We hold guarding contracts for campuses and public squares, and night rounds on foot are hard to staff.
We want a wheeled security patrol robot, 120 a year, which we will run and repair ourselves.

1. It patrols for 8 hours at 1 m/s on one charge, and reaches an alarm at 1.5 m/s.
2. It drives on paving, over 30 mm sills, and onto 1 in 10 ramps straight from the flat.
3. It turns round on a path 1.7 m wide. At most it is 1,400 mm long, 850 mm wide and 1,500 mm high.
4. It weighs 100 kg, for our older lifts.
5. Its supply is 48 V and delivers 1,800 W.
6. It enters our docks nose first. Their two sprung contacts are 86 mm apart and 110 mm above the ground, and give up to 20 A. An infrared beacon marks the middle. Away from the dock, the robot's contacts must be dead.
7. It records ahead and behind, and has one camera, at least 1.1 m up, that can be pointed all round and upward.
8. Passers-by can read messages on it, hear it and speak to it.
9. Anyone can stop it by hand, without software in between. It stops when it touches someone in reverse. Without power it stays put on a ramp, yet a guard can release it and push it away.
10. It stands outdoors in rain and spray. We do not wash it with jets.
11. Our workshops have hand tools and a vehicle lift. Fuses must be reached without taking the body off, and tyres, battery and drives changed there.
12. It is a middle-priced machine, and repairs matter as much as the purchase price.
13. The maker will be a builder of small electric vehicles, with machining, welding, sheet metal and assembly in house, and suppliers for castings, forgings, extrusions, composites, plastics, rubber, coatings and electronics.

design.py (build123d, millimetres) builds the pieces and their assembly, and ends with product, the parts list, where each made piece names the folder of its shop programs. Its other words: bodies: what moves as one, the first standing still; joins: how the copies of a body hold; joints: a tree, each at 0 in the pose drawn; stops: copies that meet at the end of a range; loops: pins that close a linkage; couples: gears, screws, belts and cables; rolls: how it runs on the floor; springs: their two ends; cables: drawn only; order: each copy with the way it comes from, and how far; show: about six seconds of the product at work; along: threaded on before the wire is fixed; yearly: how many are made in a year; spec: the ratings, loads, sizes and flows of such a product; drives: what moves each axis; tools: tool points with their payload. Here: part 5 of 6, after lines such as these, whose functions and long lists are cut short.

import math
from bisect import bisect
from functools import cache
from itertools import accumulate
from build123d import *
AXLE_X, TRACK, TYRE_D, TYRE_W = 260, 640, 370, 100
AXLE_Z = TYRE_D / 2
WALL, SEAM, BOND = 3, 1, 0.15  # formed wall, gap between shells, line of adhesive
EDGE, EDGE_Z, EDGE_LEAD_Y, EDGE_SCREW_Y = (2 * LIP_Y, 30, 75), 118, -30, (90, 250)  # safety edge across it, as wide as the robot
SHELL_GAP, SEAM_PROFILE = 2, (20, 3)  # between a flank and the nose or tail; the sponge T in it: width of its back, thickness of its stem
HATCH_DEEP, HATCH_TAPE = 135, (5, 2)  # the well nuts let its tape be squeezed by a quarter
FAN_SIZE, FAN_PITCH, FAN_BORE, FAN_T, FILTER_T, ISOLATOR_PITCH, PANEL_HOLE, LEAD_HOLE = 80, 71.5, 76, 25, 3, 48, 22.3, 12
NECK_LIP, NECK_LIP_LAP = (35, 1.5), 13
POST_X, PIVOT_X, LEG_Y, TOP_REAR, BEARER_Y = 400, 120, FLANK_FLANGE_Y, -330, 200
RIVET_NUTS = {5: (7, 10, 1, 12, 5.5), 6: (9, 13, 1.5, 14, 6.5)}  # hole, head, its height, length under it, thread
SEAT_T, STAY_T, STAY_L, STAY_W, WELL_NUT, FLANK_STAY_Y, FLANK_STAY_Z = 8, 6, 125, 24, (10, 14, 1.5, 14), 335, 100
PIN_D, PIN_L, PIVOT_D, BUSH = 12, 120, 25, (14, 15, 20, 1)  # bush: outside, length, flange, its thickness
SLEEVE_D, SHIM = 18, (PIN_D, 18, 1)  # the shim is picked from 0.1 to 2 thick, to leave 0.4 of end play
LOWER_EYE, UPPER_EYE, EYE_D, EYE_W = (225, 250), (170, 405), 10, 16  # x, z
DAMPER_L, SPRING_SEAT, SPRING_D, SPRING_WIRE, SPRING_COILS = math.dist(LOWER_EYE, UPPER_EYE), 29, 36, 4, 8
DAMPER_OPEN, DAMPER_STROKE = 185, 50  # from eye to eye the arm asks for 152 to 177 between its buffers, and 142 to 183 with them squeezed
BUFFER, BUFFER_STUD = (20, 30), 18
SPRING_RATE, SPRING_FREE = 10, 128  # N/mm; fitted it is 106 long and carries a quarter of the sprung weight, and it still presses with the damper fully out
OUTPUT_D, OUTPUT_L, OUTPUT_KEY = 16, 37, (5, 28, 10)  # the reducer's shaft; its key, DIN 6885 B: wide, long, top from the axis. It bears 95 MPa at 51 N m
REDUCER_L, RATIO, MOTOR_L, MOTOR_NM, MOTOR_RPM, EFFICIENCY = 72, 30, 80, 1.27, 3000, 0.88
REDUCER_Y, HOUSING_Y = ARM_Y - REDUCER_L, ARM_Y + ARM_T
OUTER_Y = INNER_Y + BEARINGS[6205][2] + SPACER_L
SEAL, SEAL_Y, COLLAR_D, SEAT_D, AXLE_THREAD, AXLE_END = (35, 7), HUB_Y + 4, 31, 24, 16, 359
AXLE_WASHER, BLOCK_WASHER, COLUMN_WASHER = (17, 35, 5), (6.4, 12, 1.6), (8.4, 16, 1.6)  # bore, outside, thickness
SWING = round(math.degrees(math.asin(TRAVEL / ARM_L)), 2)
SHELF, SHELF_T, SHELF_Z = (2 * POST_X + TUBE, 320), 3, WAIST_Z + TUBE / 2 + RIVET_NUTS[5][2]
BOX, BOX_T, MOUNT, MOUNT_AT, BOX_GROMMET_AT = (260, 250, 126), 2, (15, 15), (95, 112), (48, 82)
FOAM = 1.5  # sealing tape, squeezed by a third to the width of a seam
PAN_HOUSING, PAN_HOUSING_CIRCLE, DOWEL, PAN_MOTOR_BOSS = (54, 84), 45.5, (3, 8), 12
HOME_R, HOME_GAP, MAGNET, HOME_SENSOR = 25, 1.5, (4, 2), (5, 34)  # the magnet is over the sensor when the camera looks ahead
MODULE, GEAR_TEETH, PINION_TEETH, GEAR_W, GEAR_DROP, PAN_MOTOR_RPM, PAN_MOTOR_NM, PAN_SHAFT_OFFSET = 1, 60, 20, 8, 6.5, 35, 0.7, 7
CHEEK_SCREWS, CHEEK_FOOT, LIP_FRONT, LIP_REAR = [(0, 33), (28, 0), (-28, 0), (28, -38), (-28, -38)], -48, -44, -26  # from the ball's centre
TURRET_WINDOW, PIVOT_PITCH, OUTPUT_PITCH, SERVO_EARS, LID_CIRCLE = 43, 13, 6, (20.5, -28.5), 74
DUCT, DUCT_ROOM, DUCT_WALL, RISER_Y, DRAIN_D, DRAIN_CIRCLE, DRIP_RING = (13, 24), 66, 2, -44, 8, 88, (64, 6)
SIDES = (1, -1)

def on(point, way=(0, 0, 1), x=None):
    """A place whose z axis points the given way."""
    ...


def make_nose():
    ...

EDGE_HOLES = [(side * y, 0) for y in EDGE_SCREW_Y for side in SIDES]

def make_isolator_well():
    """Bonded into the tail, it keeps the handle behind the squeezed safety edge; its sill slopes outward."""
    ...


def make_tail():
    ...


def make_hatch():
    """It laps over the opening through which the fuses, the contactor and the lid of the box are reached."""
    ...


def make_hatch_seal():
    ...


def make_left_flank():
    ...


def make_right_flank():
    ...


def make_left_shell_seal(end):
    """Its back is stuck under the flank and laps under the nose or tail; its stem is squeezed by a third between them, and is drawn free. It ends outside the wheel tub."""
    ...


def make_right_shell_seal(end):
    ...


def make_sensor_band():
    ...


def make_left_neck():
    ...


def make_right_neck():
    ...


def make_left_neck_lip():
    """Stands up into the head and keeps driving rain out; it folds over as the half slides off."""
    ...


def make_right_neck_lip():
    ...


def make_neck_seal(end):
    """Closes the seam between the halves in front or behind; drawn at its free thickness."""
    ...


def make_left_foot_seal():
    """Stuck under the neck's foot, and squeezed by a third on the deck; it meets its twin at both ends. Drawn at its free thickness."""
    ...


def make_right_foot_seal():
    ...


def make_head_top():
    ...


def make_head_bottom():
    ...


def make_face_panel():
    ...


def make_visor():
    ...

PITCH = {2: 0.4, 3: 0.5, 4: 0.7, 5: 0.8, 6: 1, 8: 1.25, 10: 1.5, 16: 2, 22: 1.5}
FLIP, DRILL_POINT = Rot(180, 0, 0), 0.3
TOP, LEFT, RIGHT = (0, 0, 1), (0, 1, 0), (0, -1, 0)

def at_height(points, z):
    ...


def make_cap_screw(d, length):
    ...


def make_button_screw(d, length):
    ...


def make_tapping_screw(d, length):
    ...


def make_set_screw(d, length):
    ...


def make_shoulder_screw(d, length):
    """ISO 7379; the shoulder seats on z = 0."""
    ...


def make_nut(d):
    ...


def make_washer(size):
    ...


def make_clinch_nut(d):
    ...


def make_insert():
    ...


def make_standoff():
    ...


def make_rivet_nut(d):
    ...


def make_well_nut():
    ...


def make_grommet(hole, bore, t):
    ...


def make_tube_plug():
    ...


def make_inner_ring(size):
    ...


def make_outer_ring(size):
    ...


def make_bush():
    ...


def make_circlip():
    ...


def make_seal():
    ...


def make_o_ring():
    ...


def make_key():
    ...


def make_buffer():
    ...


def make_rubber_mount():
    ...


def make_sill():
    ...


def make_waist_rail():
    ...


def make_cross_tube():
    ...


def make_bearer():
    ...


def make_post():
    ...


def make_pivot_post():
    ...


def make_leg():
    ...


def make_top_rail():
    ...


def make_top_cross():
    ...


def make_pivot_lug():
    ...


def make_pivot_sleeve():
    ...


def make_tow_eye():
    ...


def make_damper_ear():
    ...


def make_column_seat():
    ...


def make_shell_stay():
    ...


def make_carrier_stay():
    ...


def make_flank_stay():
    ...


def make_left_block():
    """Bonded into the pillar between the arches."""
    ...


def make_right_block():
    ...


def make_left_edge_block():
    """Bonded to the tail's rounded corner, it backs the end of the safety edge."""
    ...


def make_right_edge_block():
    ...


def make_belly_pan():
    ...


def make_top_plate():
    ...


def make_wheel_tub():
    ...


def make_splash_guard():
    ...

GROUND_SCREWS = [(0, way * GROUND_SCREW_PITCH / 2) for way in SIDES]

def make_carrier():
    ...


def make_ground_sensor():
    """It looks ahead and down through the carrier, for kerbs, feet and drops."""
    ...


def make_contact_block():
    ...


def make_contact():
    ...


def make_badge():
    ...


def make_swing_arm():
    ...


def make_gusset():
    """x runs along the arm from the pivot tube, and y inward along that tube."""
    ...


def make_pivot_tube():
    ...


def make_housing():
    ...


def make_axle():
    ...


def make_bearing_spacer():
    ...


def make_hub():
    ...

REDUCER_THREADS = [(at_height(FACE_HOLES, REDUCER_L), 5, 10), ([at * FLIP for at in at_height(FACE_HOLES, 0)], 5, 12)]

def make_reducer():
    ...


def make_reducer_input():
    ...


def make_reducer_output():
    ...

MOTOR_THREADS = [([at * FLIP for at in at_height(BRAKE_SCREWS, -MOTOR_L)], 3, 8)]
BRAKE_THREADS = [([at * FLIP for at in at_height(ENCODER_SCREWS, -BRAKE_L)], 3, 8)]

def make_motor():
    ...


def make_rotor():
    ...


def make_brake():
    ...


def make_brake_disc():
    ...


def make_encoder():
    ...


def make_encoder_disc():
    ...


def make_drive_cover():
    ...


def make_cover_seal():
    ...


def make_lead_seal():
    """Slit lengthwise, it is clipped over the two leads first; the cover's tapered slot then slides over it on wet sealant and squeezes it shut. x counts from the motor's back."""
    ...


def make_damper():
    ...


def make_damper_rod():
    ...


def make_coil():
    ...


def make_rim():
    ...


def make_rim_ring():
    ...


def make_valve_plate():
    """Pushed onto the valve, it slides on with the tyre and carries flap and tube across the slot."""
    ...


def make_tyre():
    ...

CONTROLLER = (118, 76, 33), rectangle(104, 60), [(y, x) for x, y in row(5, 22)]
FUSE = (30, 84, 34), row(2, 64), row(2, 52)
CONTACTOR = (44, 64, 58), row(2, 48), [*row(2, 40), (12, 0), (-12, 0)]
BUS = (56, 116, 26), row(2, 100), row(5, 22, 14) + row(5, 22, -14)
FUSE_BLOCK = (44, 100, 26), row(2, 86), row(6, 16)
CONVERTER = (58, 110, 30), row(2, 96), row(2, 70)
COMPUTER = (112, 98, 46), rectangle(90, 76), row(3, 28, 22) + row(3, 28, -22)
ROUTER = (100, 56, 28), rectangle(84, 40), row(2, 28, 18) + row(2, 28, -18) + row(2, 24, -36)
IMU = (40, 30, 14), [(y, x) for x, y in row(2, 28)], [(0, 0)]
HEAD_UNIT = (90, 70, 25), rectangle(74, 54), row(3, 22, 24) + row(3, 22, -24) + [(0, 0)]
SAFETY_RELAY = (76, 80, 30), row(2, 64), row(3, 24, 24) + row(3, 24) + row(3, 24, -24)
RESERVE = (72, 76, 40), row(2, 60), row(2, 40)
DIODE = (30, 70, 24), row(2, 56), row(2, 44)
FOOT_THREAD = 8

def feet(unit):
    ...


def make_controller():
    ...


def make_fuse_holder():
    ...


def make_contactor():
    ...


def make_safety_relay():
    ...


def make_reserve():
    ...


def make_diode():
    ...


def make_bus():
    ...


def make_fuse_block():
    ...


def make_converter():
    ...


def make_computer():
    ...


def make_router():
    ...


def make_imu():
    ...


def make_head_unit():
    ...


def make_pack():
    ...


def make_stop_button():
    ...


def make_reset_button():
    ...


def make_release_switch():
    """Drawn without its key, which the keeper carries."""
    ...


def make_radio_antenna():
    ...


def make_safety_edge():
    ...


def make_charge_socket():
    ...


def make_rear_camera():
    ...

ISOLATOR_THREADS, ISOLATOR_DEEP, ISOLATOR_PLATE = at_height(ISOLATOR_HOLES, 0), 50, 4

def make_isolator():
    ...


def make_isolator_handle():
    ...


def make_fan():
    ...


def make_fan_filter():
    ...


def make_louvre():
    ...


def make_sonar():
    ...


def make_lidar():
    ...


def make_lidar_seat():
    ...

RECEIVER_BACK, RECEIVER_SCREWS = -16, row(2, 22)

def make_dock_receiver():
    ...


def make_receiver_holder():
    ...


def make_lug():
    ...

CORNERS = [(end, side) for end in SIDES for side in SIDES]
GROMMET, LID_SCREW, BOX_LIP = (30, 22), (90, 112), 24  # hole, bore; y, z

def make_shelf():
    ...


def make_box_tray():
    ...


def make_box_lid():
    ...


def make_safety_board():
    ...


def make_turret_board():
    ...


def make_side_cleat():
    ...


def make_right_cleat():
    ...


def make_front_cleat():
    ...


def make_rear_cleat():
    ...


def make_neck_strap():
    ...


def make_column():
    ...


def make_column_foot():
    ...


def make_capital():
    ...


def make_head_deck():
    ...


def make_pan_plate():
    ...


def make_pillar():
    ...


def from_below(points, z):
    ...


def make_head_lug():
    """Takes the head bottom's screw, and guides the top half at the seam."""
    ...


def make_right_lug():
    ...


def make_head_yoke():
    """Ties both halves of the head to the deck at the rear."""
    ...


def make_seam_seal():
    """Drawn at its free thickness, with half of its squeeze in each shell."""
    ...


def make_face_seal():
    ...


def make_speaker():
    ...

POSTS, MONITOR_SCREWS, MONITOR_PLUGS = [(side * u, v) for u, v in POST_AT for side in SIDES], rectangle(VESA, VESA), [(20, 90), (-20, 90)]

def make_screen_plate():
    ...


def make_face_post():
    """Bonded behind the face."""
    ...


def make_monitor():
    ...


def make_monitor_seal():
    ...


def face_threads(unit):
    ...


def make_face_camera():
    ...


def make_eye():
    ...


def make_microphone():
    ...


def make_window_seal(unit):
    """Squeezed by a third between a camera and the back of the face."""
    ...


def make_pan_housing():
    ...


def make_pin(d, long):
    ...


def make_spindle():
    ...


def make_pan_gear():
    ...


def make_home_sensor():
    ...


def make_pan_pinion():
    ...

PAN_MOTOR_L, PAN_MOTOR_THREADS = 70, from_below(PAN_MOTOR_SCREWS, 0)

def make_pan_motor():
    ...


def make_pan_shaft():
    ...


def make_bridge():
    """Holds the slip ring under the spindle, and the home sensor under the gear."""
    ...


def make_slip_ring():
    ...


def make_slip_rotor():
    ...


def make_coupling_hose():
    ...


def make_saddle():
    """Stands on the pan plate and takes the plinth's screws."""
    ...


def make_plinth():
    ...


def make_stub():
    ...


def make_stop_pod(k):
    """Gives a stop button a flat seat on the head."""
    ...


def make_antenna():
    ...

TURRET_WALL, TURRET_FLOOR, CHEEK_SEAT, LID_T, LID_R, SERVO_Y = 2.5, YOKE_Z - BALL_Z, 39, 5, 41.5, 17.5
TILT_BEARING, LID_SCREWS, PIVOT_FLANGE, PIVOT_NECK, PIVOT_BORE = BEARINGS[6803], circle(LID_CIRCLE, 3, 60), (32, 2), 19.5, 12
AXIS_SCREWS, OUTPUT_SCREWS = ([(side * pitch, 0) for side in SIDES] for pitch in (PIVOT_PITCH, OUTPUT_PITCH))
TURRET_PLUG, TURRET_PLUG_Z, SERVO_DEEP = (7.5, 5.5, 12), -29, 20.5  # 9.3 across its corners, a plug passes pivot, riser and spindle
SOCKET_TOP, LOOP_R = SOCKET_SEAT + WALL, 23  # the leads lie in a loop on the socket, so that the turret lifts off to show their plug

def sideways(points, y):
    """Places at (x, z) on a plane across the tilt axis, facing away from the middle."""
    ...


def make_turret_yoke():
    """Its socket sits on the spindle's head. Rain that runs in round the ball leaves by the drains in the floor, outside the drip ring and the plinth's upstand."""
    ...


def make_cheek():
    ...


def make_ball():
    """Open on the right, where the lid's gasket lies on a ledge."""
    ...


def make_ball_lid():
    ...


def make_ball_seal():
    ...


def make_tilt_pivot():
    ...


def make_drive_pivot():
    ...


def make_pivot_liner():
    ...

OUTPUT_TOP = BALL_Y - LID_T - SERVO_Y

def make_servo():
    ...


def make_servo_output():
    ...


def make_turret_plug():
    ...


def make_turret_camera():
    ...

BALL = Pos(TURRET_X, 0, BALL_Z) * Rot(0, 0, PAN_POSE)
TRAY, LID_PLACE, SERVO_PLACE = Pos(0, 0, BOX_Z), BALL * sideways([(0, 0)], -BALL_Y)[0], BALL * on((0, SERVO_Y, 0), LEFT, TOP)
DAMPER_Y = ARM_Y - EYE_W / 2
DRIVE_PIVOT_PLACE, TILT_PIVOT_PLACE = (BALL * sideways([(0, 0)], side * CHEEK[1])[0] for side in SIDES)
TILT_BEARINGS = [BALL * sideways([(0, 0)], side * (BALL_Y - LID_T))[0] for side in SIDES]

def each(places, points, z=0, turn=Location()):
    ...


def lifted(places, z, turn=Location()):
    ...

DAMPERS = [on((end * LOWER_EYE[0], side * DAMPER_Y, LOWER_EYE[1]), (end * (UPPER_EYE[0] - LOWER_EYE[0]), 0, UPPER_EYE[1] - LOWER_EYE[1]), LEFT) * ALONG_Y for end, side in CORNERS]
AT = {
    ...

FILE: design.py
    "Cheek screw": [BALL * at for side in SIDES for at in sideways(CHEEK_SCREWS, side * CHEEK_SEAT)],
    "Ball": [BALL],
    "Ball lid": [LID_PLACE],
    "Ball seal": lifted([LID_PLACE], -LID_T),
    "Ball lid screw": each([LID_PLACE], LID_SCREWS, -2),
    "Tilt bearing": TILT_BEARINGS,
    "Tilt bearing inner": TILT_BEARINGS,
    "Tilt pivot": [TILT_PIVOT_PLACE],
    "Drive pivot": [DRIVE_PIVOT_PLACE],
    "Output screw": each([DRIVE_PIVOT_PLACE], OUTPUT_SCREWS, PIVOT_FLANGE[1]),
    "Turret plug": [BALL * Pos(0, RISER_Y + TURRET_PLUG[1] / 2, TURRET_PLUG_Z), BALL * Pos(LOOP_R, 0, SOCKET_TOP) * Rot(-90, 0, 0)],
    "Pivot screw": each([DRIVE_PIVOT_PLACE, TILT_PIVOT_PLACE], AXIS_SCREWS, PIVOT_FLANGE[1]),
    "Pivot liner": [TILT_PIVOT_PLACE],
    "Servo": [SERVO_PLACE],
    "Servo output": [BALL * sideways([(0, 0)], SERVO_Y)[0]],
    "Servo screw": each([SERVO_PLACE], [(x, 0) for x in SERVO_EARS], 0, FLIP),
    "Turret camera": [BALL * on((0, 0, 0), (1, 0, 0))]}

if __name__ == "__main__":
    assembly = Compound(children=[
        *[at * make_sill() for at in AT["Sill"]],  # Sill
        *[at * make_waist_rail() for at in AT["Waist rail"]],  # Waist rail
        *[at * make_cross_tube() for at in AT["Cross tube"]],  # Cross tube
        *[at * make_bearer() for at in AT["Bearer"]],  # Bearer
        *[at * make_post() for at in AT["Post"]],  # Post
        *[at * make_pivot_post() for at in AT["Pivot post"]],  # Pivot post
        *[at * make_leg() for at in AT["Leg"]],  # Leg
        *[at * make_top_rail() for at in AT["Top rail"]],  # Top rail
        *[at * make_top_cross() for at in AT["Top cross"]],  # Top cross
        *[at * make_pivot_lug() for at in AT["Pivot lug"]],  # Pivot lug
        *[at * make_pivot_sleeve() for at in AT["Pivot sleeve"]],  # Pivot sleeve
        *[at * make_tow_eye() for at in AT["Tow eye"]],  # Tow eye
        *[at * make_damper_ear() for at in AT["Damper ear"]],  # Damper ear
        *[at * make_column_seat() for at in AT["Column seat"]],  # Column seat
        *[at * make_shell_stay() for at in AT["Shell stay"]],  # Shell stay
        *[at * make_carrier_stay() for at in AT["Carrier stay"]],  # Carrier stay
        *[at * make_flank_stay() for at in AT["Flank stay"]],  # Flank stay
        *[at * make_tube_plug() for at in AT["Tube plug"]],  # Tube plug
        *[at * make_rivet_nut(5) for at in AT["Rivet nut M5"]],  # Rivet nut M5
        *[at * make_rivet_nut(6) for at in AT["Rivet nut M6"]],  # Rivet nut M6
        *[at * make_buffer() for at in AT["Buffer"]],  # Buffer
        *[at * make_well_nut() for at in AT["Well nut"]],  # Well nut
        *[at * make_belly_pan() for at in AT["Belly pan"]],  # Belly pan
        *[at * make_button_screw(5, 16) for at in AT["Pan screw"]],  # Pan screw
        *[at * make_top_plate() for at in AT["Top plate"]],  # Top plate
        *[at * make_clinch_nut(5) for at in AT["Top plate nut"]],  # Top plate nut
        *[at * make_wheel_tub() for at in AT["Wheel tub"]],  # Wheel tub
        *[at * make_tapping_screw(4.2, 13) for at in AT["Tub screw"]],  # Tub screw
        *[at * make_splash_guard() for at in AT["Splash guard"]],  # Splash guard
        *[at * make_carrier() for at in AT["Carrier"]],  # Carrier
        *[at * make_clinch_nut(6) for at in AT["Carrier nut"]],  # Carrier nut
        *[at * make_button_screw(6, 16) for at in AT["Carrier screw"]],  # Carrier screw
        *[at * make_contact_block() for at in AT["Contact block"]],  # Contact block
        *[at * make_washer(BLOCK_WASHER) for at in AT["Block washer"]],  # Block washer
        *[at * make_cap_screw(6, 50) for at in AT["Block screw"]],  # Block screw
        *[at * make_contact() for at in AT["Contact"]],  # Contact
        *[at * make_lug() for at in AT["Cable lug"]],  # Cable lug
        *[at * make_cap_screw(8, 12) for at in AT["Contact screw"]],  # Contact screw
        *[at * make_ground_sensor() for at in AT["Ground sensor"]],  # Ground sensor
        *[at * make_button_screw(3, 8) for at in AT["Ground sensor screw"]],  # Ground sensor screw
        *[at * make_swing_arm() for at in AT["Swing arm"]],  # Swing arm
        *[at * make_pivot_tube() for at in AT["Pivot tube"]],  # Pivot tube
        *[at * make_gusset() for at in AT["Gusset"]],  # Gusset
        *[at * make_bush() for at in AT["Bush"]],  # Bush
        *[at * make_shoulder_screw(PIN_D, PIN_L) for at in AT["Pivot pin"]],  # Pivot pin
        *[at * make_washer(SHIM) for at in AT["Pivot shim"]],  # Pivot shim
        *[at * make_nut(10) for at in AT["Pivot nut"]],  # Pivot nut
        *[at * make_damper() for at in AT["Damper"]],  # Damper
        *[at * make_damper_rod() for at in AT["Damper rod"]],  # Damper rod
        *[at * make_coil() for at in AT["Coil spring"]],  # Coil spring
        *[at * make_shoulder_screw(EYE_D, EYE_W) for at in AT["Lower damper pin"]],  # Lower damper pin
        *[at * make_shoulder_screw(EYE_D, EYE_W) for at in AT["Upper damper pin"]],  # Upper damper pin
        *[at * make_nut(8) for at in AT["Upper damper nut"]],  # Upper damper nut
        *[at * make_reducer() for at in AT["Reducer"]],  # Reducer
        *[at * make_reducer_input() for at in AT["Reducer input"]],  # Reducer input
        *[at * make_reducer_output() for at in AT["Reducer output"]],  # Reducer output
        *[at * make_cap_screw(5, 20) for at in AT["Reducer screw"]],  # Reducer screw
        *[at * make_motor() for at in AT["Motor"]],  # Motor
        *[at * make_rotor() for at in AT["Rotor"]],  # Rotor
        *[at * make_cap_screw(5, 16) for at in AT["Motor screw"]],  # Motor screw
        *[at * make_brake() for at in AT["Brake"]],  # Brake
        *[at * make_brake_disc() for at in AT["Brake disc"]],  # Brake disc
        *[at * make_cap_screw(3, 35) for at in AT["Brake screw"]],  # Brake screw
        *[at * make_encoder() for at in AT["Encoder"]],  # Encoder
        *[at * make_encoder_disc() for at in AT["Encoder disc"]],  # Encoder disc
        *[at * make_drive_cover() for at in AT["Drive cover"]],  # Drive cover
        *[at * make_cover_seal() for at in AT["Cover seal"]],  # Cover seal
        *[at * make_lead_seal() for at in AT["Lead seal"]],  # Lead seal
        *[at * make_cap_screw(3, 25) for at in AT["Cover screw"]],  # Cover screw
        *[at * make_o_ring() for at in AT["O-ring"]],  # O-ring
        *[at * make_housing() for at in AT["Bearing housing"]],  # Bearing housing
        *[at * make_button_screw(5, 16) for at in AT["Housing screw"]],  # Housing screw
        *[at * make_outer_ring(6205) for at in AT["Wheel bearing"]],  # Wheel bearing
        *[at * make_inner_ring(6205) for at in AT["Wheel bearing inner"]],  # Wheel bearing inner
        *[at * make_bearing_spacer() for at in AT["Bearing spacer"]],  # Bearing spacer
        *[at * make_circlip() for at in AT["Circlip"]],  # Circlip
        *[at * make_seal() for at in AT["Shaft seal"]],  # Shaft seal
        *[at * make_axle() for at in AT["Axle"]],  # Axle
        *[at * make_key() for at in AT["Key"]],  # Key
        *[at * make_hub() for at in AT["Hub"]],  # Hub
        *[at * make_washer(AXLE_WASHER) for at in AT["Axle washer"]],  # Axle washer
        *[at * make_nut(AXLE_THREAD) for at in AT["Axle nut"]],  # Axle nut
        *[at * make_rim() for at in AT["Rim"]],  # Rim
        *[at * make_tyre() for at in AT["Tyre"]],  # Tyre
        *[at * make_valve_plate() for at in AT["Valve plate"]],  # Valve plate
        *[at * make_rim_ring() for at in AT["Rim ring"]],  # Rim ring
        *[at * make_button_screw(6, 16) for at in AT["Ring screw"]],  # Ring screw
        *[at * make_cap_screw(8, 25) for at in AT["Wheel bolt"]],  # Wheel bolt
        *[at * make_pack() for at in AT["Battery"]],  # Battery
        *[at * make_cap_screw(6, 20) for at in AT["Battery screw"]],  # Battery screw
        *[at * make_shelf() for at in AT["Shelf"]],  # Shelf
        *[at * make_button_screw(5, 16) for at in AT["Shelf screw"]],  # Shelf screw
        *[at * make_grommet(*GROMMET, SHELF_T) for at in AT["Shelf grommet"]],  # Shelf grommet
        *[at * make_controller() for at in AT["Motor controller"]],  # Motor controller
        *[at * make_fuse_holder() for at in AT["Main fuse"]],  # Main fuse
        *[at * make_contactor() for at in AT["Contactor"]],  # Contactor
        *[at * make_safety_relay() for at in AT["Safety relay"]],  # Safety relay
        *[at * make_reserve() for at in AT["Reserve battery"]],  # Reserve battery
        *[at * make_diode() for at in AT["Charge diode"]],  # Charge diode
        *[at * make_bus() for at in AT["Distribution block"]],  # Distribution block
        *[at * make_fuse_block() for at in AT["Fuse block"]],  # Fuse block
        *[at * make_converter() for at in AT["Converter 12 V"]],  # Converter 12 V
        *[at * make_converter() for at in AT["Converter 24 V"]],  # Converter 24 V
        *[at * make_button_screw(4, 8) for at in AT["Shelf unit screw"]],  # Shelf unit screw
        *[at * make_rubber_mount() for at in AT["Rubber mount"]],  # Rubber mount
        *[at * make_box_tray() for at in AT["Box tray"]],  # Box tray
        *[at * make_box_lid() for at in AT["Box lid"]],  # Box lid
        *[at * make_clinch_nut(4) for at in AT["Box nut"]],  # Box nut
        *[at * make_button_screw(4, 8) for at in AT["Lid screw"]],  # Lid screw
        *[at * make_grommet(*GROMMET, BOX_T) for at in AT["Box grommet"]],  # Box grommet
        *[at * make_button_screw(4, 6) for at in AT["Mount screw"]],  # Mount screw
        *[at * make_computer() for at in AT["Computer"]],  # Computer
        *[at * make_router() for at in AT["Router"]],  # Router
        *[at * make_imu() for at in AT["Inertial sensor"]],  # Inertial sensor
        *[at * make_button_screw(4, 8) for at in AT["Box unit screw"]],  # Box unit screw
        *[at * make_standoff() for at in AT["Standoff"]],  # Standoff
        *[at * make_safety_board() for at in AT["Safety board"]],  # Safety board
        *[at * make_button_screw(3, 6) for at in AT["Board screw"]],  # Board screw
        *[at * make_nose() for at in AT["Nose"]],  # Nose
        *[at * make_tail() for at in AT["Tail"]],  # Tail
        *[at * make_hatch() for at in AT["Hatch"]],  # Hatch
        *[at * make_hatch_seal() for at in AT["Hatch seal"]],  # Hatch seal
        *[at * make_well_nut() for at in AT["Hatch nut"]],  # Hatch nut
        *[at * make_button_screw(5, 20) for at in AT["Hatch screw"]],  # Hatch screw
        *[at * make_safety_edge() for at in AT["Safety edge"]],  # Safety edge
        *[at * make_button_screw(5, 10) for at in AT["Edge screw"]],  # Edge screw
        *[at * make_left_edge_block() for at in AT["Left edge block"]],  # Left edge block
        *[at * make_right_edge_block() for at in AT["Right edge block"]],  # Right edge block
        *[at * make_left_flank() for at in AT["Left flank"]],  # Left flank
        *[at * make_right_flank() for at in AT["Right flank"]],  # Right flank
        *[at * make_left_shell_seal(1) for at in AT["Left nose seal"]],  # Left nose seal
        *[at * make_left_shell_seal(-1) for at in AT["Left tail seal"]],  # Left tail seal
        *[at * make_right_shell_seal(1) for at in AT["Right nose seal"]],  # Right nose seal
        *[at * make_right_shell_seal(-1) for at in AT["Right tail seal"]],  # Right tail seal
        *[at * make_left_block() for at in AT["Left block"]],  # Left block
        *[at * make_right_block() for at in AT["Right block"]],  # Right block
        *[at * make_tapping_screw(4.2, 16) for at in AT["Flank screw"]],  # Flank screw
        *[at * make_button_screw(5, 20) for at in AT["Skirt screw"]],  # Skirt screw
        *[at * make_button_screw(5, 20) for at in AT["Flange screw"]],  # Flange screw
        *[at * make_sensor_band() for at in AT["Sensor band"]],  # Sensor band
        *[at * make_sonar() for at in AT["Sonar"]],  # Sonar
        *[at * make_sonar() for at in AT["Rear sonar"]],  # Rear sonar
        *[at * make_receiver_holder() for at in AT["Receiver holder"]],  # Receiver holder
        *[at * make_dock_receiver() for at in AT["Dock receiver"]],  # Dock receiver
        *[at * make_button_screw(3, 10) for at in AT["Receiver screw"]],  # Receiver screw
        *[at * make_tapping_screw(3.5, 13) for at in AT["Band screw"]],  # Band screw
        *[at * make_badge() for at in AT["Badge"]],  # Badge
        *[at * make_lidar_seat() for at in AT["Lidar seat"]],  # Lidar seat
        *[at * make_lidar() for at in AT["Lidar"]],  # Lidar
        *[at * make_insert() for at in AT["Lidar insert"]],  # Lidar insert
        *[at * make_button_screw(3, 12) for at in AT["Lidar screw"]],  # Lidar screw
        *[at * make_grommet(LEAD_HOLE, 4, WALL + 1) for at in AT["Lidar grommet"]],  # Lidar grommet
        *[at * make_stop_button() for at in AT["Stop button"]],  # Stop button
        *[at * make_nut(22) for at in AT["Stop nut"]],  # Stop nut
        *[at * make_stop_pod(0) for at in AT["Roof pod"]],  # Roof pod
        *[at * make_stop_pod(1) for at in AT["Rear pod"]],  # Rear pod
        *[at * make_release_switch() for at in AT["Brake release switch"]],  # Brake release switch
        *[at * make_reset_button() for at in AT["Reset button"]],  # Reset button
        *[at * make_charge_socket() for at in AT["Charge socket"]],  # Charge socket
        *[at * make_rear_camera() for at in AT["Rear camera"]],  # Rear camera
        *[at * make_nut(22) for at in AT["Panel nut"]],  # Panel nut
        *[at * make_isolator_well() for at in AT["Isolator well"]],  # Isolator well
        *[at * make_isolator() for at in AT["Isolator"]],  # Isolator
        *[at * make_isolator_handle() for at in AT["Isolator handle"]],  # Isolator handle
        *[at * make_button_screw(4, 16) for at in AT["Isolator screw"]],  # Isolator screw
        *[at * make_fan() for at in AT["Fan"]],  # Fan
        *[at * make_louvre() for at in AT["Louvre"]],  # Louvre
        *[at * make_fan_filter() for at in AT["Fan filter"]],  # Fan filter
        *[at * make_button_screw(4, 45) for at in AT["Fan screw"]],  # Fan screw
        *[at * make_nut(4) for at in AT["Fan nut"]],  # Fan nut
        *[at * make_column_foot() for at in AT["Column foot"]],  # Column foot
        *[at * make_column() for at in AT["Column"]],  # Column
        *[at * make_capital() for at in AT["Capital"]],  # Capital
        *[at * make_washer(COLUMN_WASHER) for at in AT["Column washer"]],  # Column washer
        *[at * make_cap_screw(8, 20) for at in AT["Column bolt"]],  # Column bolt
        *[at * make_side_cleat() for at in AT["Left cleat"]],  # Left cleat
        *[at * make_right_cleat() for at in AT["Right cleat"]],  # Right cleat
        *[at * make_front_cleat() for at in AT["Front cleat"]],  # Front cleat
        *[at * make_rear_cleat() for at in AT["Rear cleat"]],  # Rear cleat
        *[at * make_button_screw(5, 25) for at in AT["Side cleat screw"]],  # Side cleat screw
        *[at * make_button_screw(5, 16) for at in AT["End cleat screw"]],  # End cleat screw
        *[at * make_left_neck() for at in AT["Left neck"]],  # Left neck
        *[at * make_right_neck() for at in AT["Right neck"]],  # Right neck
        *[at * make_neck_strap() for at in AT["Neck strap"]],  # Neck strap
        *[at * make_left_neck_lip() for at in AT["Left neck lip"]],  # Left neck lip
        *[at * make_right_neck_lip() for at in AT["Right neck lip"]],  # Right neck lip
        *[at * make_neck_seal(1) for at in AT["Front neck seal"]],  # Front neck seal
        *[at * make_neck_seal(-1) for at in AT["Rear neck seal"]],  # Rear neck seal
        *[at * make_left_foot_seal() for at in AT["Left foot seal"]],  # Left foot seal
        *[at * make_right_foot_seal() for at in AT["Right foot seal"]],  # Right foot seal
        *[at * make_tapping_screw(3.5, 13) for at in AT["Neck screw"]],  # Neck screw
        *[at * make_head_deck() for at in AT["Head deck"]],  # Head deck
        *[at * make_cap_screw(6, 12) for at in AT["Deck bolt"]],  # Deck bolt
        *[at * make_head_lug() for at in AT["Left lug"]],  # Left lug
        *[at * make_right_lug() for at in AT["Right lug"]],  # Right lug
        *[at * make_head_yoke() for at in AT["Head yoke"]],  # Head yoke
        *[at * make_tapping_screw(3.5, 13) for at in AT["Lug screw"]],  # Lug screw
        *[at * make_head_unit() for at in AT["Network switch"]],  # Network switch
        *[at * make_head_unit() for at in AT["Amplifier"]],  # Amplifier
        *[at * make_button_screw(4, 10) for at in AT["Deck unit screw"]],  # Deck unit screw
        *[at * make_speaker() for at in AT["Loudspeaker"]],  # Loudspeaker
        *[at * make_tapping_screw(3.5, 9.5) for at in AT["Speaker screw"]],  # Speaker screw
        *[at * make_turret_board() for at in AT["Turret board"]],  # Turret board
        *[at * make_pillar() for at in AT["Pillar"]],  # Pillar
        *[at * make_button_screw(5, 12) for at in AT["Pillar screw"]],  # Pillar screw
        *[at * make_head_bottom() for at in AT["Head bottom"]],  # Head bottom
        *[at * make_head_top() for at in AT["Head top"]],  # Head top
        *[at * make_seam_seal() for at in AT["Seam seal"]],  # Seam seal
        *[at * make_tapping_screw(3.5, 13) for at in AT["Head screw"]],  # Head screw
        *[at * make_face_panel() for at in AT["Face panel"]],  # Face panel
        *[at * make_face_seal() for at in AT["Face seal"]],  # Face seal
        *[at * make_visor() for at in AT["Visor"]],  # Visor
        *[at * make_screen_plate() for at in AT["Screen plate"]],  # Screen plate
        *[at * make_clinch_nut(5) for at in AT["Screen plate nut"]],  # Screen plate nut
        *[at * make_button_screw(5, 10) for at in AT["Screen plate screw"]],  # Screen plate screw
        *[at * make_face_post() for at in AT["Face post"]],  # Face post
        *[at * make_tapping_screw(4.2, 16) for at in AT["Post screw"]],  # Post screw
        *[at * make_monitor() for at in AT["Monitor"]],  # Monitor
        *[at * make_monitor_seal() for at in AT["Monitor seal"]],  # Monitor seal
        *[at * make_button_screw(4, 10) for at in AT["Monitor screw"]],  # Monitor screw
        *[at * make_face_camera() for at in AT["Face camera"]],  # Face camera
        *[at * make_eye() for at in AT["Thermal camera"]],  # Thermal camera
        *[at * make_eye() for at in AT["Night camera"]],  # Night camera
        *[at * make_microphone() for at in AT["Microphone"]],  # Microphone
        *[at * make_button_screw(3, 8) for at in AT["Camera screw"]],  # Camera screw
        *[at * make_window_seal("lens") for at in AT["Lens seal"]],  # Lens seal
        *[at * make_window_seal("eye") for at in AT["Eye seal"]],  # Eye seal
        *[at * make_plinth() for at in AT["Plinth"]],  # Plinth
        *[at * make_tapping_screw(3.5, 19) for at in AT["Plinth screw"]],  # Plinth screw
        *[at * make_stub() for at in AT["Stub"]],  # Stub
        *[at * make_antenna() for at in AT["Antenna"]],  # Antenna
        *[at * make_radio_antenna() for at in AT["Radio antenna"]],  # Radio antenna
        *[at * make_nut(22) for at in AT["Antenna nut"]],  # Antenna nut
        *[at * make_pan_plate() for at in AT["Pan plate"]],  # Pan plate
        *[at * make_pan_housing() for at in AT["Pan housing"]],  # Pan housing
        *[at * make_button_screw(4, 10) for at in AT["Pan housing screw"]],  # Pan housing screw
        *[at * make_pin(*DOWEL) for at in AT["Pan dowel"]],  # Pan dowel
        *[at * make_outer_ring(6805) for at in AT["Pan bearing"]],  # Pan bearing
        *[at * make_inner_ring(6805) for at in AT["Pan bearing inner"]],  # Pan bearing inner
        *[at * make_spindle() for at in AT["Spindle"]],  # Spindle
        *[at * make_pan_gear() for at in AT["Pan gear"]],  # Pan gear
        *[at * make_set_screw(4, 8) for at in AT["Gear screw"]],  # Gear screw
        *[at * make_pin(*MAGNET) for at in AT["Home magnet"]],  # Home magnet
        *[at * make_home_sensor() for at in AT["Home sensor"]],  # Home sensor
        *[at * make_pan_motor() for at in AT["Pan motor"]],  # Pan motor
        *[at * make_pan_shaft() for at in AT["Pan motor shaft"]],  # Pan motor shaft
        *[at * make_button_screw(3, 6) for at in AT["Pan motor screw"]],  # Pan motor screw
        *[at * make_pan_pinion() for at in AT["Pan pinion"]],  # Pan pinion
        *[at * make_set_screw(3, 4) for at in AT["Pinion screw"]],  # Pinion screw
        *[at * make_bridge() for at in AT["Bridge"]],  # Bridge
        *[at * make_tapping_screw(3.5, 13) for at in AT["Bridge screw"]],  # Bridge screw
        *[at * make_slip_ring() for at in AT["Slip ring"]],  # Slip ring
        *[at * make_slip_rotor() for at in AT["Slip ring rotor"]],  # Slip ring rotor
        *[at * make_coupling_hose() for at in AT["Coupling hose"]],  # Coupling hose
        *[at * make_tapping_screw(2.9, 9.5) for at in AT["Slip ring screw"]],  # Slip ring screw
        *[at * make_saddle() for at in AT["Saddle"]],  # Saddle
        *[at * make_turret_yoke() for at in AT["Turret yoke"]],  # Turret yoke
        *[at * make_cap_screw(4, 16) for at in AT["Yoke screw"]],  # Yoke screw
        *[at * make_cheek() for at in AT["Cheek"]],  # Cheek
        *[at * make_tapping_screw(2.2, 9.5) for at in AT["Cheek screw"]],  # Cheek screw
        *[at * make_ball() for at in AT["Ball"]],  # Ball
        *[at * make_ball_lid() for at in AT["Ball lid"]],  # Ball lid
        *[at * make_ball_seal() for at in AT["Ball seal"]],  # Ball seal
        *[at * make_tapping_screw(2.2, 9.5) for at in AT["Ball lid screw"]],  # Ball lid screw
        *[at * make_outer_ring(6803) for at in AT["Tilt bearing"]],  # Tilt bearing
        *[at * make_inner_ring(6803) for at in AT["Tilt bearing inner"]],  # Tilt bearing inner
        *[at * make_tilt_pivot() for at in AT["Tilt pivot"]],  # Tilt pivot
        *[at * make_drive_pivot() for at in AT["Drive pivot"]],  # Drive pivot
        *[at * make_cap_screw(2, 16) for at in AT["Output screw"]],  # Output screw
        *[at * make_turret_plug() for at in AT["Turret plug"]],  # Turret plug
        *[at * make_tapping_screw(2.2, 6.5) for at in AT["Pivot screw"]],  # Pivot screw
        *[at * make_pivot_liner() for at in AT["Pivot liner"]],  # Pivot liner
        *[at * make_servo() for at in AT["Servo"]],  # Servo
        *[at * make_servo_output() for at in AT["Servo output"]],  # Servo output
        *[at * make_tapping_screw(2.2, 6.5) for at in AT["Servo screw"]],  # Servo screw
        *[at * make_turret_camera() for at in AT["Turret camera"]],  # Turret camera
    ])


# ================================================================ Product

STANDARD = {
    "BEARING 6205": ["Wheel bearing", "Wheel bearing inner"],
    "BEARING 6803": ["Tilt bearing", "Tilt bearing inner"],
    "BEARING 6805": ["Pan bearing", "Pan bearing inner"],
    "CLINCH M4": ["Box nut"],
    "CLINCH M5": ["Top plate nut", "Screen plate nut"],
    "CLINCH M6": ["Carrier nut"],
    "INSERT M3x4": ["Lidar insert"],
    "ISO10511 M4": ["Fan nut"],
    "ISO7040 M16": ["Axle nut"],
    "ISO2338 3x8": ["Pan dowel"],
    "ISO4026 M3x4": ["Pinion screw"],
    "ISO4026 M4x8": ["Gear screw"],
    "ISO4032 M10": ["Pivot nut"],
    "ISO4035 M8": ["Upper damper nut"],
    "ISO4762 M2x16": ["Output screw"],
    "ISO4762 M3x25": ["Cover screw"],
    "ISO4762 M3x35": ["Brake screw"],
    "ISO4762 M4x16": ["Yoke screw"],
    "ISO4762 M5x16": ["Motor screw"],
    "ISO4762 M5x20": ["Reducer screw"],
    "ISO4762 M6x12": ["Deck bolt"],
    "ISO4762 M6x20": ["Battery screw"],
    "ISO4762 M6x50": ["Block screw"],
    "ISO4762 M8x12": ["Contact screw"],
    "ISO4762 M8x20": ["Column bolt"],
    "ISO4762 M8x25": ["Wheel bolt"],
    "ISO7089 M6": ["Block washer"],
    "ISO7089 M8": ["Column washer"],
    "ISO7380 M3x6": ["Board screw", "Pan motor screw"],
    "ISO7380 M3x8": ["Camera screw", "Ground sensor screw"],
    "ISO7380 M3x10": ["Receiver screw"],
    "ISO7380 M3x12": ["Lidar screw"],
    "ISO7380 M4x6": ["Mount screw"],
    "ISO7380 M4x8": ["Shelf unit screw", "Lid screw", "Box unit screw"],
    "ISO7380 M4x10": ["Deck unit screw", "Monitor screw", "Pan housing screw"],
    "ISO7380 M4x16": ["Isolator screw"],
    "ISO7380 M4x45": ["Fan screw"],
    "ISO7380 M5x10": ["Screen plate screw", "Edge screw"],
    "ISO7380 M5x12": ["Pillar screw"],
    "ISO7380 M5x16": ["Pan screw", "Shelf screw", "End cleat screw", "Housing screw"],
    "ISO7380 M5x20": ["Skirt screw", "Flange screw", "Hatch screw"],
    "ISO7380 M5x25": ["Side cleat screw"],
    "ISO7380 M6x16": ["Carrier screw", "Ring screw"],
    "MAGNET 4x2": ["Home magnet"],
    "ORING 42x4": ["O-ring"],
    "STANDOFF M3x8": ["Standoff"],
    "TAPPING 2.2x6.5": ["Pivot screw", "Servo screw"],
    "TAPPING 2.2x9.5": ["Cheek screw", "Ball lid screw"],
    "TAPPING 2.9x9.5": ["Slip ring screw"],
    "TAPPING 3.5x9.5": ["Speaker screw"],
    "TAPPING 3.5x13": ["Band screw", "Neck screw", "Lug screw", "Head screw", "Bridge screw"],
    "TAPPING 3.5x19": ["Plinth screw"],
    "TAPPING 4.2x13": ["Tub screw"],
    "TAPPING 4.2x16": ["Flank screw", "Post screw"]}

STEEL, SHEET, BAR, NYLON, RUBBER, SPONGE = "mild steel S235", "aluminium 5052-H32", "aluminium 6061-T6", "PA12", "rubber EPDM", "foam"
ARM_STEEL, STAINLESS = "structural steel S355", "stainless steel 304"
FRAME = ["Sill", "Waist rail", "Cross tube", "Bearer", "Post", "Pivot post", "Leg", "Top rail", "Top cross", "Pivot lug", "Damper ear", "Column seat", "Shell stay", "Carrier stay", "Flank stay",
         "Pivot sleeve", "Tow eye"]
MADE = [
    (STEEL, "black paint", [*FRAME, "Carrier", "Column foot", "Column", "Capital"]),
    (ARM_STEEL, "black paint", ["Swing arm", "Pivot tube", "Gusset"]),
    (STAINLESS, "stainless steel", ["Valve plate"]),
    (STEEL, "zinc steel", ["Bearing spacer"]),
    ("steel C45", "zinc steel", ["Axle", "Tilt pivot", "Drive pivot"]),
    (SHEET, "aluminium", ["Belly pan", "Top plate", "Shelf", "Box tray", "Box lid", "Head deck", "Pan plate", "Screen plate"]),
    (SHEET, "black paint", ["Rim ring"]),
    (BAR, "aluminium", ["Bearing housing", "Pan housing", "Spindle", "Pillar", "Pan gear", "Ball lid", "Badge"]),
    ("aluminium 7075-T6", "black anodised aluminium", ["Hub"]),
    ("aluminium A356", "aluminium", ["Rim"]),
    ("brass C360", "brass", ["Contact", "Pan pinion"]),
    ("acetal (POM)", "dark grey plastic", ["Contact block"]),
    ("ABS", "black plastic", ["Wheel tub", "Drive cover"]),
    ("ASA", "white paint", ["Nose", "Tail", "Left flank", "Right flank", "Head top", "Head bottom", "Face panel", "Hatch"]),
    ("ASA", "#9ea3b0 paint", ["Sensor band", "Visor"]),
    ("ASA", "#b59a8e paint", ["Left neck", "Right neck"]),
    (NYLON, "white paint", ["Plinth", "Turret yoke", "Cheek", "Ball", "Louvre", "Roof pod", "Rear pod", "Isolator well"]),
    ("resin", "white paint", ["Stub"]),
    (NYLON, "black plastic", ["Left block", "Right block", "Left edge block", "Right edge block", "Receiver holder", "Lidar seat", "Left cleat", "Right cleat", "Front cleat", "Rear cleat", "Neck strap", "Left lug", "Right lug", "Head yoke",
                              "Face post", "Bridge", "Saddle"]),
    (RUBBER, "black rubber", ["Splash guard", "Lead seal"]),
    (SPONGE, "black rubber", ["Cover seal", "Lens seal", "Eye seal", "Ball seal"]),
    ("FR4", "green plastic", ["Safety board", "Turret board"])]


def threads(places, d, deep, male=False, start=0):
    return [{"male": male, "d": d, "pitch": PITCH[d], "from": tuple((at * Pos(0, 0, -start)).position), "to": tuple((at * Pos(0, 0, -deep)).position)} for at in places]


def bought(name, material, finish, grams, tapped=(), **words):
    return {"bought": name, "material": material, "finish": finish, "grams": grams, **({"threads": tapped} if tapped else {}), **words}


def electric(name, grams, unit, finish="black anodised aluminium"):
    return bought(name, "aluminium", finish, grams, threads(feet(unit), 4, FOOT_THREAD))


def rivet_nut(d, grams):
    long, thread = RIVET_NUTS[d][3:]
    return bought(f"blind rivet nut M{d}, flat head, sheet 0.5-3, steel", "steel", "zinc steel", grams, threads([Pos()], d, long, start=long - thread))


GEARBOX, SERVO_MOTOR = f"planetary gearbox 60 mm, {RATIO}:1, 44 N m, 70 peak, keyed shaft {OUTPUT_D} x {OUTPUT_L}", f"brushless servo motor 60 mm, 48 V, 400 W, {MOTOR_NM} N m, {MOTOR_RPM} rpm, Hall sensors, rear shaft"
BRAKE, ENCODER = "spring-applied motor brake 1 N m, 24 V 11 W, flatted bore 8", "incremental encoder 1024 lines, 5 V, bore 8"
COIL_OVER, PAN_MOTOR = f"coil-over damper {DAMPER_OPEN} mm extended, stroke {DAMPER_STROKE}, spring {SPRING_RATE} N/mm and {SPRING_FREE} free, eyes 10 mm", "gear motor 37 mm with encoder and plug, 12 V 6 W, 35 rpm, 0.7 N m"
SLIP_RING, SERVO = "capsule slip ring 22 mm, 12 ways 2 A, for Ethernet", "serial bus servo 5 V, coreless, metal gears, 12 bit magnetic absolute encoder, 0.18 N m, 0.9 at stall"
BARREL_THREAD, BLACK = threads([Pos()], 22, 14, True), "black plastic"
UNITS = {
    "Tube plug": bought("square tube insert 30 x 30 x 2", "LDPE", BLACK, 5),
    "Rivet nut M5": rivet_nut(5, 2),
    "Rivet nut M6": rivet_nut(6, 4),
    "Buffer": bought("rubber buffer 20 x 30 with one M6 stud", "rubber", "black rubber", 18, threads([Pos()], 6, BUFFER_STUD, True)),
    **dict.fromkeys(["Well nut", "Hatch nut"], bought("rubber well nut M5 for a 10 mm hole", "rubber", "black rubber", 3, threads([Pos()], 5, WELL_NUT[3], start=WELL_NUT[3] / 2))),
    "Pivot shim": bought("shim washer DIN 988, 12 x 18 x 1", "steel", "steel", 1.1),
    "Cable lug": bought("tubular cable lug M8, 6 mm2", "copper", "tin", 2.4),
    "Bush": bought("flanged plain bush 12 x 14 x 15, flange 20, plastic", "acetal (POM)", "grey plastic", 1.1),
    "Pivot pin": bought("shoulder screw 12 x 120, M10, ISO 7379, 12.9", "steel", "blackened steel", 128, threads([Pos()], 10, 16, True)),
    **dict.fromkeys(["Lower damper pin", "Upper damper pin"], bought("shoulder screw 10 x 16, M8, ISO 7379, 12.9", "steel", "blackened steel", 24, threads([Pos()], 8, 13, True))),
    "Damper": bought(COIL_OVER, "aluminium", "black anodised aluminium", 120),
    "Damper rod": bought(COIL_OVER, "steel", "chrome", 70),
    "Coil spring": bought(COIL_OVER, "spring steel", "red paint", 80),
    "Reducer": bought(GEARBOX, "steel", "aluminium", 820, [t for places, d, deep in REDUCER_THREADS for t in threads(places, d, deep)]),
    "Reducer input": bought(GEARBOX, "steel", "steel", 100),
    "Reducer output": bought(GEARBOX, "steel", "steel", 180),
    "Motor": bought(SERVO_MOTOR, "steel", "black paint", 900, threads(*MOTOR_THREADS[0])),
    "Rotor": bought(SERVO_MOTOR, "steel", "steel", 380),
    "Brake": bought(BRAKE, "steel", "zinc steel", 305, threads(*BRAKE_THREADS[0])),
    "Brake disc": bought(BRAKE, "steel", "steel", 25),
    "Encoder": bought(ENCODER, "PC", BLACK, 18),
    "Encoder disc": bought(ENCODER, "aluminium", "aluminium", 4),
    "Circlip": bought("bore circlip DIN 472 52 x 2, groove 55 x 2.15", "spring steel", "blackened steel", 8.8, flexible=True),
    "Shaft seal": bought("rotary shaft seal 35 x 52 x 7, type AS, nbr", "rubber NBR", "black rubber", 18),
    "Axle washer": bought("hardened washer DIN 6340, 17 x 35 x 5", "steel", "blackened steel", 29),
    "Key": bought("parallel key DIN6885 A 8 x 7 x 25, steel C45", "steel C45", "steel", 10),
    "Tyre": bought("pneumatic tyre 100/70-9 with inner tube, flap and straight valve, 370 x 100, 120 kg", "rubber", "black rubber", 1810),
    "Battery": bought("lithium battery pack 48 V 30 Ah 1.44 kWh, with protection board, thermistors, CAN, and a fused 20 A charge port that is dead until it meets the charger", "aluminium", "black paint", 12200),
    **dict.fromkeys(["Shelf grommet", "Box grommet"], bought("rubber grommet for a 30 mm hole, bore 22", "rubber", "black rubber", 4)),
    "Motor controller": electric("brushless servo controller 48 V, 15 A, 30 A peak, CAN, two-channel safe torque off", 280, CONTROLLER),
    "Main fuse": electric("fuse holder with fuse 50 A, 58 V", 70, FUSE, BLACK),
    "Contactor": electric("contactor 48 V 100 A with precharge and mirror contact, coil 24 V 4 W", 190, CONTACTOR, BLACK),
    "Safety relay": electric("safety relay 24 V 2 W, two channels, safety edge input, monitored reset, feedback loop, 4 NO contacts 6 A", 190, SAFETY_RELAY, "yellow plastic"),

    "Reserve battery": electric("lithium battery pack 24 V 2.5 Ah, with charger, protection board, thermistor and fuse", 400, RESERVE, BLACK),
    "Charge diode": electric("ideal diode module 80 V 30 A", 70, DIODE),
    "Distribution block": electric("distribution block 58 V 60 A, with 4 fuses 15 A and 2 fuses 10 A", 170, BUS, BLACK),
    "Fuse block": electric("fuse block 12 V 30 A, 5 ways, with self-resetting breakers 5 to 10 A", 110, FUSE_BLOCK, BLACK),
    "Converter 12 V": electric("DC-DC converter 48 V to 12 V, 20 A", 300, CONVERTER, "aluminium"),
    "Converter 24 V": electric("DC-DC converter 48 V to 24 V, 5 A", 270, CONVERTER, "aluminium"),
    "Rubber mount": bought("rubber buffer mount 15 x 15 M4, two tapped holes", "rubber", "black rubber", 7, threads([FLIP, Pos(0, 0, MOUNT[1])], 4, 6)),
    "Computer": electric("fanless embedded computer 12 V 20 W", 600, COMPUTER),
    "Router": electric("mobile network and Wi-Fi router 12 V 5 W, two SMA antenna sockets", 180, ROUTER),
    "Inertial sensor": electric("inertial measurement unit 5 V, USB", 30, IMU),
    **dict.fromkeys(["Sonar", "Rear sonar"], bought("ultrasonic range sensor 5 V, RS-485, for a 19 mm hole", "PBT", BLACK, 14)),
    "Ground sensor": bought("time-of-flight range sensor 5 V, 8 x 8 zones over 45 degrees, 4 m, RS-485, sealed", "PC", BLACK, 25, threads(at_height(GROUND_SCREWS, 0), 3, FOOT_THREAD)),
    "Safety edge": bought(f"safety edge {EDGE[1]} x {EDGE[2]} on an aluminium rail, {EDGE[0]} long, trips at 10 mm, overtravel 40 mm, 8k2 end resistor", "rubber EPDM", "black rubber", 640,
                          threads(from_below(EDGE_HOLES, 0), 5, FOOT_THREAD)),
    "Lidar grommet": bought("split rubber grommet for a 12 mm hole, bore 4", "rubber", "black rubber", 1),
    "Dock receiver": bought("infrared docking receiver 5 V", "PC", BLACK, 8, threads(from_below(RECEIVER_SCREWS, RECEIVER_BACK), 3, FOOT_THREAD)),
    "Lidar": bought("planar lidar 5 V 2 W, 25 m, USB", "PC", BLACK, 120),
    "Stop button": bought("emergency stop button 22 mm, 40 mm head, twist release, 3 NC 24 V 3 A, with plug", "PA6", "red plastic", 60, BARREL_THREAD),
    "Reset button": bought("push button 22 mm, 1 NO, sealed, with plug", "PA6", "blue plastic", 30, BARREL_THREAD),
    "Brake release switch": bought("panel key switch 22 mm, 2 positions, key comes out at 0 only, 24 V 3 A, 2 changeover and 2 NC contacts, sealed, with plug", "PA6", BLACK, 75, BARREL_THREAD),
    "Radio antenna": bought("stud antenna for mobile network and Wi-Fi, 700 to 6000 MHz, SMA, for a 22 mm hole", "ASA", BLACK, 75, BARREL_THREAD),
    "Charge socket": bought("charging socket 58 V 20 A with cap, for a 22 mm hole", "PA6", BLACK, 35, BARREL_THREAD),
    "Rear camera": bought("camera 1080p 5 V, USB, for a 22 mm hole", "aluminium", BLACK, 40, BARREL_THREAD),
    **dict.fromkeys(["Panel nut", "Stop nut", "Antenna nut"], bought("thin panel nut M22x1.5, hexagon 27, 3 thick, brass", "brass", "brass", 6, threads([FLIP], 22, 3))),
    "Isolator": bought("battery isolator switch 60 V 63 A", "PA6", BLACK, 150, threads(ISOLATOR_THREADS, 4, FOOT_THREAD)),
    "Isolator handle": bought("isolator handle with plate 64 x 64", "PA6", "red plastic", 35),
    "Fan": bought("axial fan 80 mm with plug, 24 V 2.4 W, 64 m3/h", "PBT", BLACK, 74),
    "Fan filter": bought("mesh dust filter in a frame, 80 x 80", "PP", BLACK, 7),
    "Network switch": electric("Ethernet switch 12 V, 6 ports with power", 150, HEAD_UNIT),
    "Amplifier": electric("network audio amplifier 12 V, 2 x 5 W, microphone input", 150, HEAD_UNIT),
    "Loudspeaker": bought("weatherproof loudspeaker 66 mm, 4 ohm, 5 W", "steel", BLACK, 138),
    "Monitor": bought("open-frame LCD monitor 15 inch with cover glass, 12 V 20 W", "glass", "#2e2e33 plastic", 2100, threads(from_below(MONITOR_SCREWS, 0), 4, FOOT_THREAD)),
    **{name: bought(f"self-adhesive EPDM foam tape {wide} x {thick:g}, cut to length", "EPDM foam", "black rubber", grams) for name, wide, thick, grams in (
        ("Seam seal", 3, FOAM, 1.2), ("Face seal", 3, FOAM, 1.2), ("Monitor seal", 8, FOAM, 2), ("Front neck seal", 3, 2 * FOAM, 0.2), ("Rear neck seal", 3, 2 * FOAM, 0.4), ("Hatch seal", *HATCH_TAPE, 1.4),
        ("Left foot seal", 6, FOAM, 1.4), ("Right foot seal", 6, FOAM, 1.4))},
    **{f"{side} {end} seal": bought("self-adhesive EPDM foam T profile {} wide, stem {}, cut to length".format(*SEAM_PROFILE), "EPDM foam", "white plastic", 3)
       for side in ("Left", "Right") for end in ("nose", "tail")},
    **dict.fromkeys(["Left neck lip", "Right neck lip"], bought("self-adhesive EPDM strip {} x {}, cut to length".format(*NECK_LIP), "rubber EPDM", "black rubber", 40, flexible=True)),
    "Face camera": bought("network camera 1080p, 3 W", "aluminium", "#33333d plastic", 110, threads(face_threads(0), 3, FOOT_THREAD)),
    "Thermal camera": bought("thermal network camera, 2 W", "aluminium", BLACK, 50, threads(face_threads(1), 3, FOOT_THREAD)),
    "Night camera": bought("infrared network camera 1080p, 2 W", "aluminium", BLACK, 50, threads(face_threads(2), 3, FOOT_THREAD)),
    "Microphone": bought("microphone array 5 V", "ABS", BLACK, 25, threads(face_threads(3), 3, FOOT_THREAD)),
    "Antenna": bought("satellite navigation antenna with receiver 5 V, USB, adhesive", "ABS", BLACK, 70),
    "Pan motor": bought(PAN_MOTOR, "steel", "zinc steel", 175, threads(PAN_MOTOR_THREADS, 3, 4)),
    "Pan motor shaft": bought(PAN_MOTOR, "steel", "steel", 7),
    "Slip ring": bought(SLIP_RING, "ABS", BLACK, 16),
    "Slip ring rotor": bought(SLIP_RING, "ABS", BLACK, 5),
    "Coupling hose": bought("silicone hose 7.8 x 1.2, cut to length", "silicone", "clear", 0.8),
    "Home sensor": bought("Hall switch 5 V in a 5 mm barrel, with lead and plug", "PBT", BLACK, 2),
    "Turret plug": bought("wire-to-wire plug and socket, 8 ways, 1.25 mm pitch, keyed", "PA6", "white plastic", 1.2),
    "Pivot liner": bought("slit nylon snap bush for a 12 mm hole, bore 10.8", "PA6", BLACK, 0.4, flexible=True),
    "Servo": bought(SERVO, "PA6", BLACK, 22),
    "Servo output": bought(SERVO, "aluminium", "aluminium", 2.7, threads(at_height(OUTPUT_SCREWS, OUTPUT_TOP), 2, 2.9)),
    "Turret camera": bought("zoom network camera 1080p with dome window, 3 W", "aluminium", "#5d6670 plastic", 70)}

pieces = {**{name: {"folder": name.lower().replace(" ", "_"), "material": material, "finish": finish} for material, finish, names in MADE for name in names},
          **{name: {"bought": size} for size, names in STANDARD.items() for name in names}, **UNITS}


def copies(*names):
    return [f"{name}-{k + 1}" for name in names for k in range(len(AT[name]))]


def share(k, *names, of=4):
    """The copies of these pieces that belong to one corner, or to one of so many like places."""
    return [copy for name in names for count in [len(AT[name]) // of] for copy in copies(name)[k * count:(k + 1) * count]]


def place_of(copy):
    name, number = copy.rsplit("-", 1)
    return AT[name][int(number) - 1]


def joined(how, firsts, seconds):
    """Joins each of the first copies to its own one of the second, or all to one."""
    return [[copy, seconds[k * len(seconds) // len(firsts)], how] for k, copy in enumerate(firsts)]


# ---- Bodies and joints
CORNER_NAMES = ["front left", "front right", "rear left", "rear right"]
ARM_PIECES = ["Swing arm", "Pivot tube", "Gusset", "Bush", "Lower damper pin", "Reducer", "Motor", "Motor screw", "Brake", "Brake screw", "Encoder", "Drive cover", "Cover screw", "O-ring", "Bearing housing",
              "Housing screw", "Circlip", "Shaft seal", "Reducer screw", "Cover seal", "Lead seal", "Splash guard"]
WHEEL_PIECES = ["Axle", "Reducer output", "Bearing spacer", "Key", "Hub", "Axle washer", "Axle nut", "Rim", "Tyre", "Valve plate", "Rim ring", "Ring screw", "Wheel bolt"]
bodies, joints, loops, couples, drives, stops, springs = {"frame": []}, [], [], [], [], [], []
for k, (corner, (end, side)) in enumerate(zip(CORNER_NAMES, CORNERS)):
    arm, wheel, rotor, damper, rod = (f"{corner} {link}" for link in ("arm", "wheel", "rotor", "damper", "rod"))
    low, high = ((end * x, side * DAMPER_Y, z) for x, z in (LOWER_EYE, UPPER_EYE))
    bodies |= {arm: share(k, *ARM_PIECES) + copies("Wheel bearing")[k::4], wheel: share(k, *WHEEL_PIECES) + copies("Wheel bearing inner")[k::4],
               rotor: share(k, "Rotor", "Reducer input", "Brake disc", "Encoder disc"), damper: share(k, "Damper", "Coil spring"), rod: share(k, "Damper rod")}
    joints += [{"name": arm, "type": "hinge", "on": "frame", "moves": arm, "at": (end * PIVOT_X, side * LEG_Y, AXLE_Z), "axis": (0, -end, 0), "range": (-SWING, SWING)},
               {"name": wheel, "type": "hinge", "on": arm, "moves": wheel, "at": (end * AXLE_X, side * OUTER_Y, AXLE_Z), "axis": LEFT},
               {"name": rotor, "type": "hinge", "on": arm, "moves": rotor, "at": (end * AXLE_X, side * REDUCER_Y, AXLE_Z), "axis": LEFT},
               {"name": damper, "type": "hinge", "on": arm, "moves": damper, "at": low, "axis": LEFT},
               {"name": rod, "type": "slide", "on": damper, "moves": rod, "at": low, "axis": tuple(Plane(DAMPERS[k]).z_dir)}]
    loops.append({"between": [rod, "frame"], "at": high, "axis": LEFT})
    couples.append({"follows": rotor, "drive": wheel, "ratio": RATIO, "between": share(k, "Reducer input", "Reducer output"), "unit": True})
    drives.append({"joint": wheel, "by": share(k, "Motor", "Rotor"), "rated": round(MOTOR_NM * RATIO * EFFICIENCY), "peak": round(2 * MOTOR_NM * RATIO * EFFICIENCY),
                   "speed": 6 * MOTOR_RPM / RATIO, "brake": True})
    stops += [{"joint": arm, "at": way * SWING, "between": [*share(k, "Bearing housing"), buffer]} for way, buffer in zip((-1, 1), share(k, "Buffer"))]
    springs.append({"copy": share(k, "Coil spring")[0], **{word: [body, tuple((DAMPERS[k] * Pos(0, 0, z)).position)] for word, body, z in (("from", damper, SPRING_SEAT), ("to", rod, DAMPER_L - SPRING_SEAT))}})

PAN_RATIO = GEAR_TEETH / PINION_TEETH
bodies |= {"turret": copies("Turret yoke", "Spindle", "Pan bearing inner", "Pan gear", "Gear screw", "Slip ring rotor", "Yoke screw", "Cheek", "Cheek screw", "Tilt pivot", "Pivot screw", "Pivot liner", "Tilt bearing inner",
                            "Servo output", "Drive pivot", "Output screw", "Turret plug", "Home magnet", "Coupling hose"),
           "pinion": copies("Pan pinion", "Pan motor shaft", "Pinion screw"),
           "ball": copies("Ball", "Ball lid", "Ball seal", "Ball lid screw", "Tilt bearing", "Servo", "Servo screw", "Turret camera")}
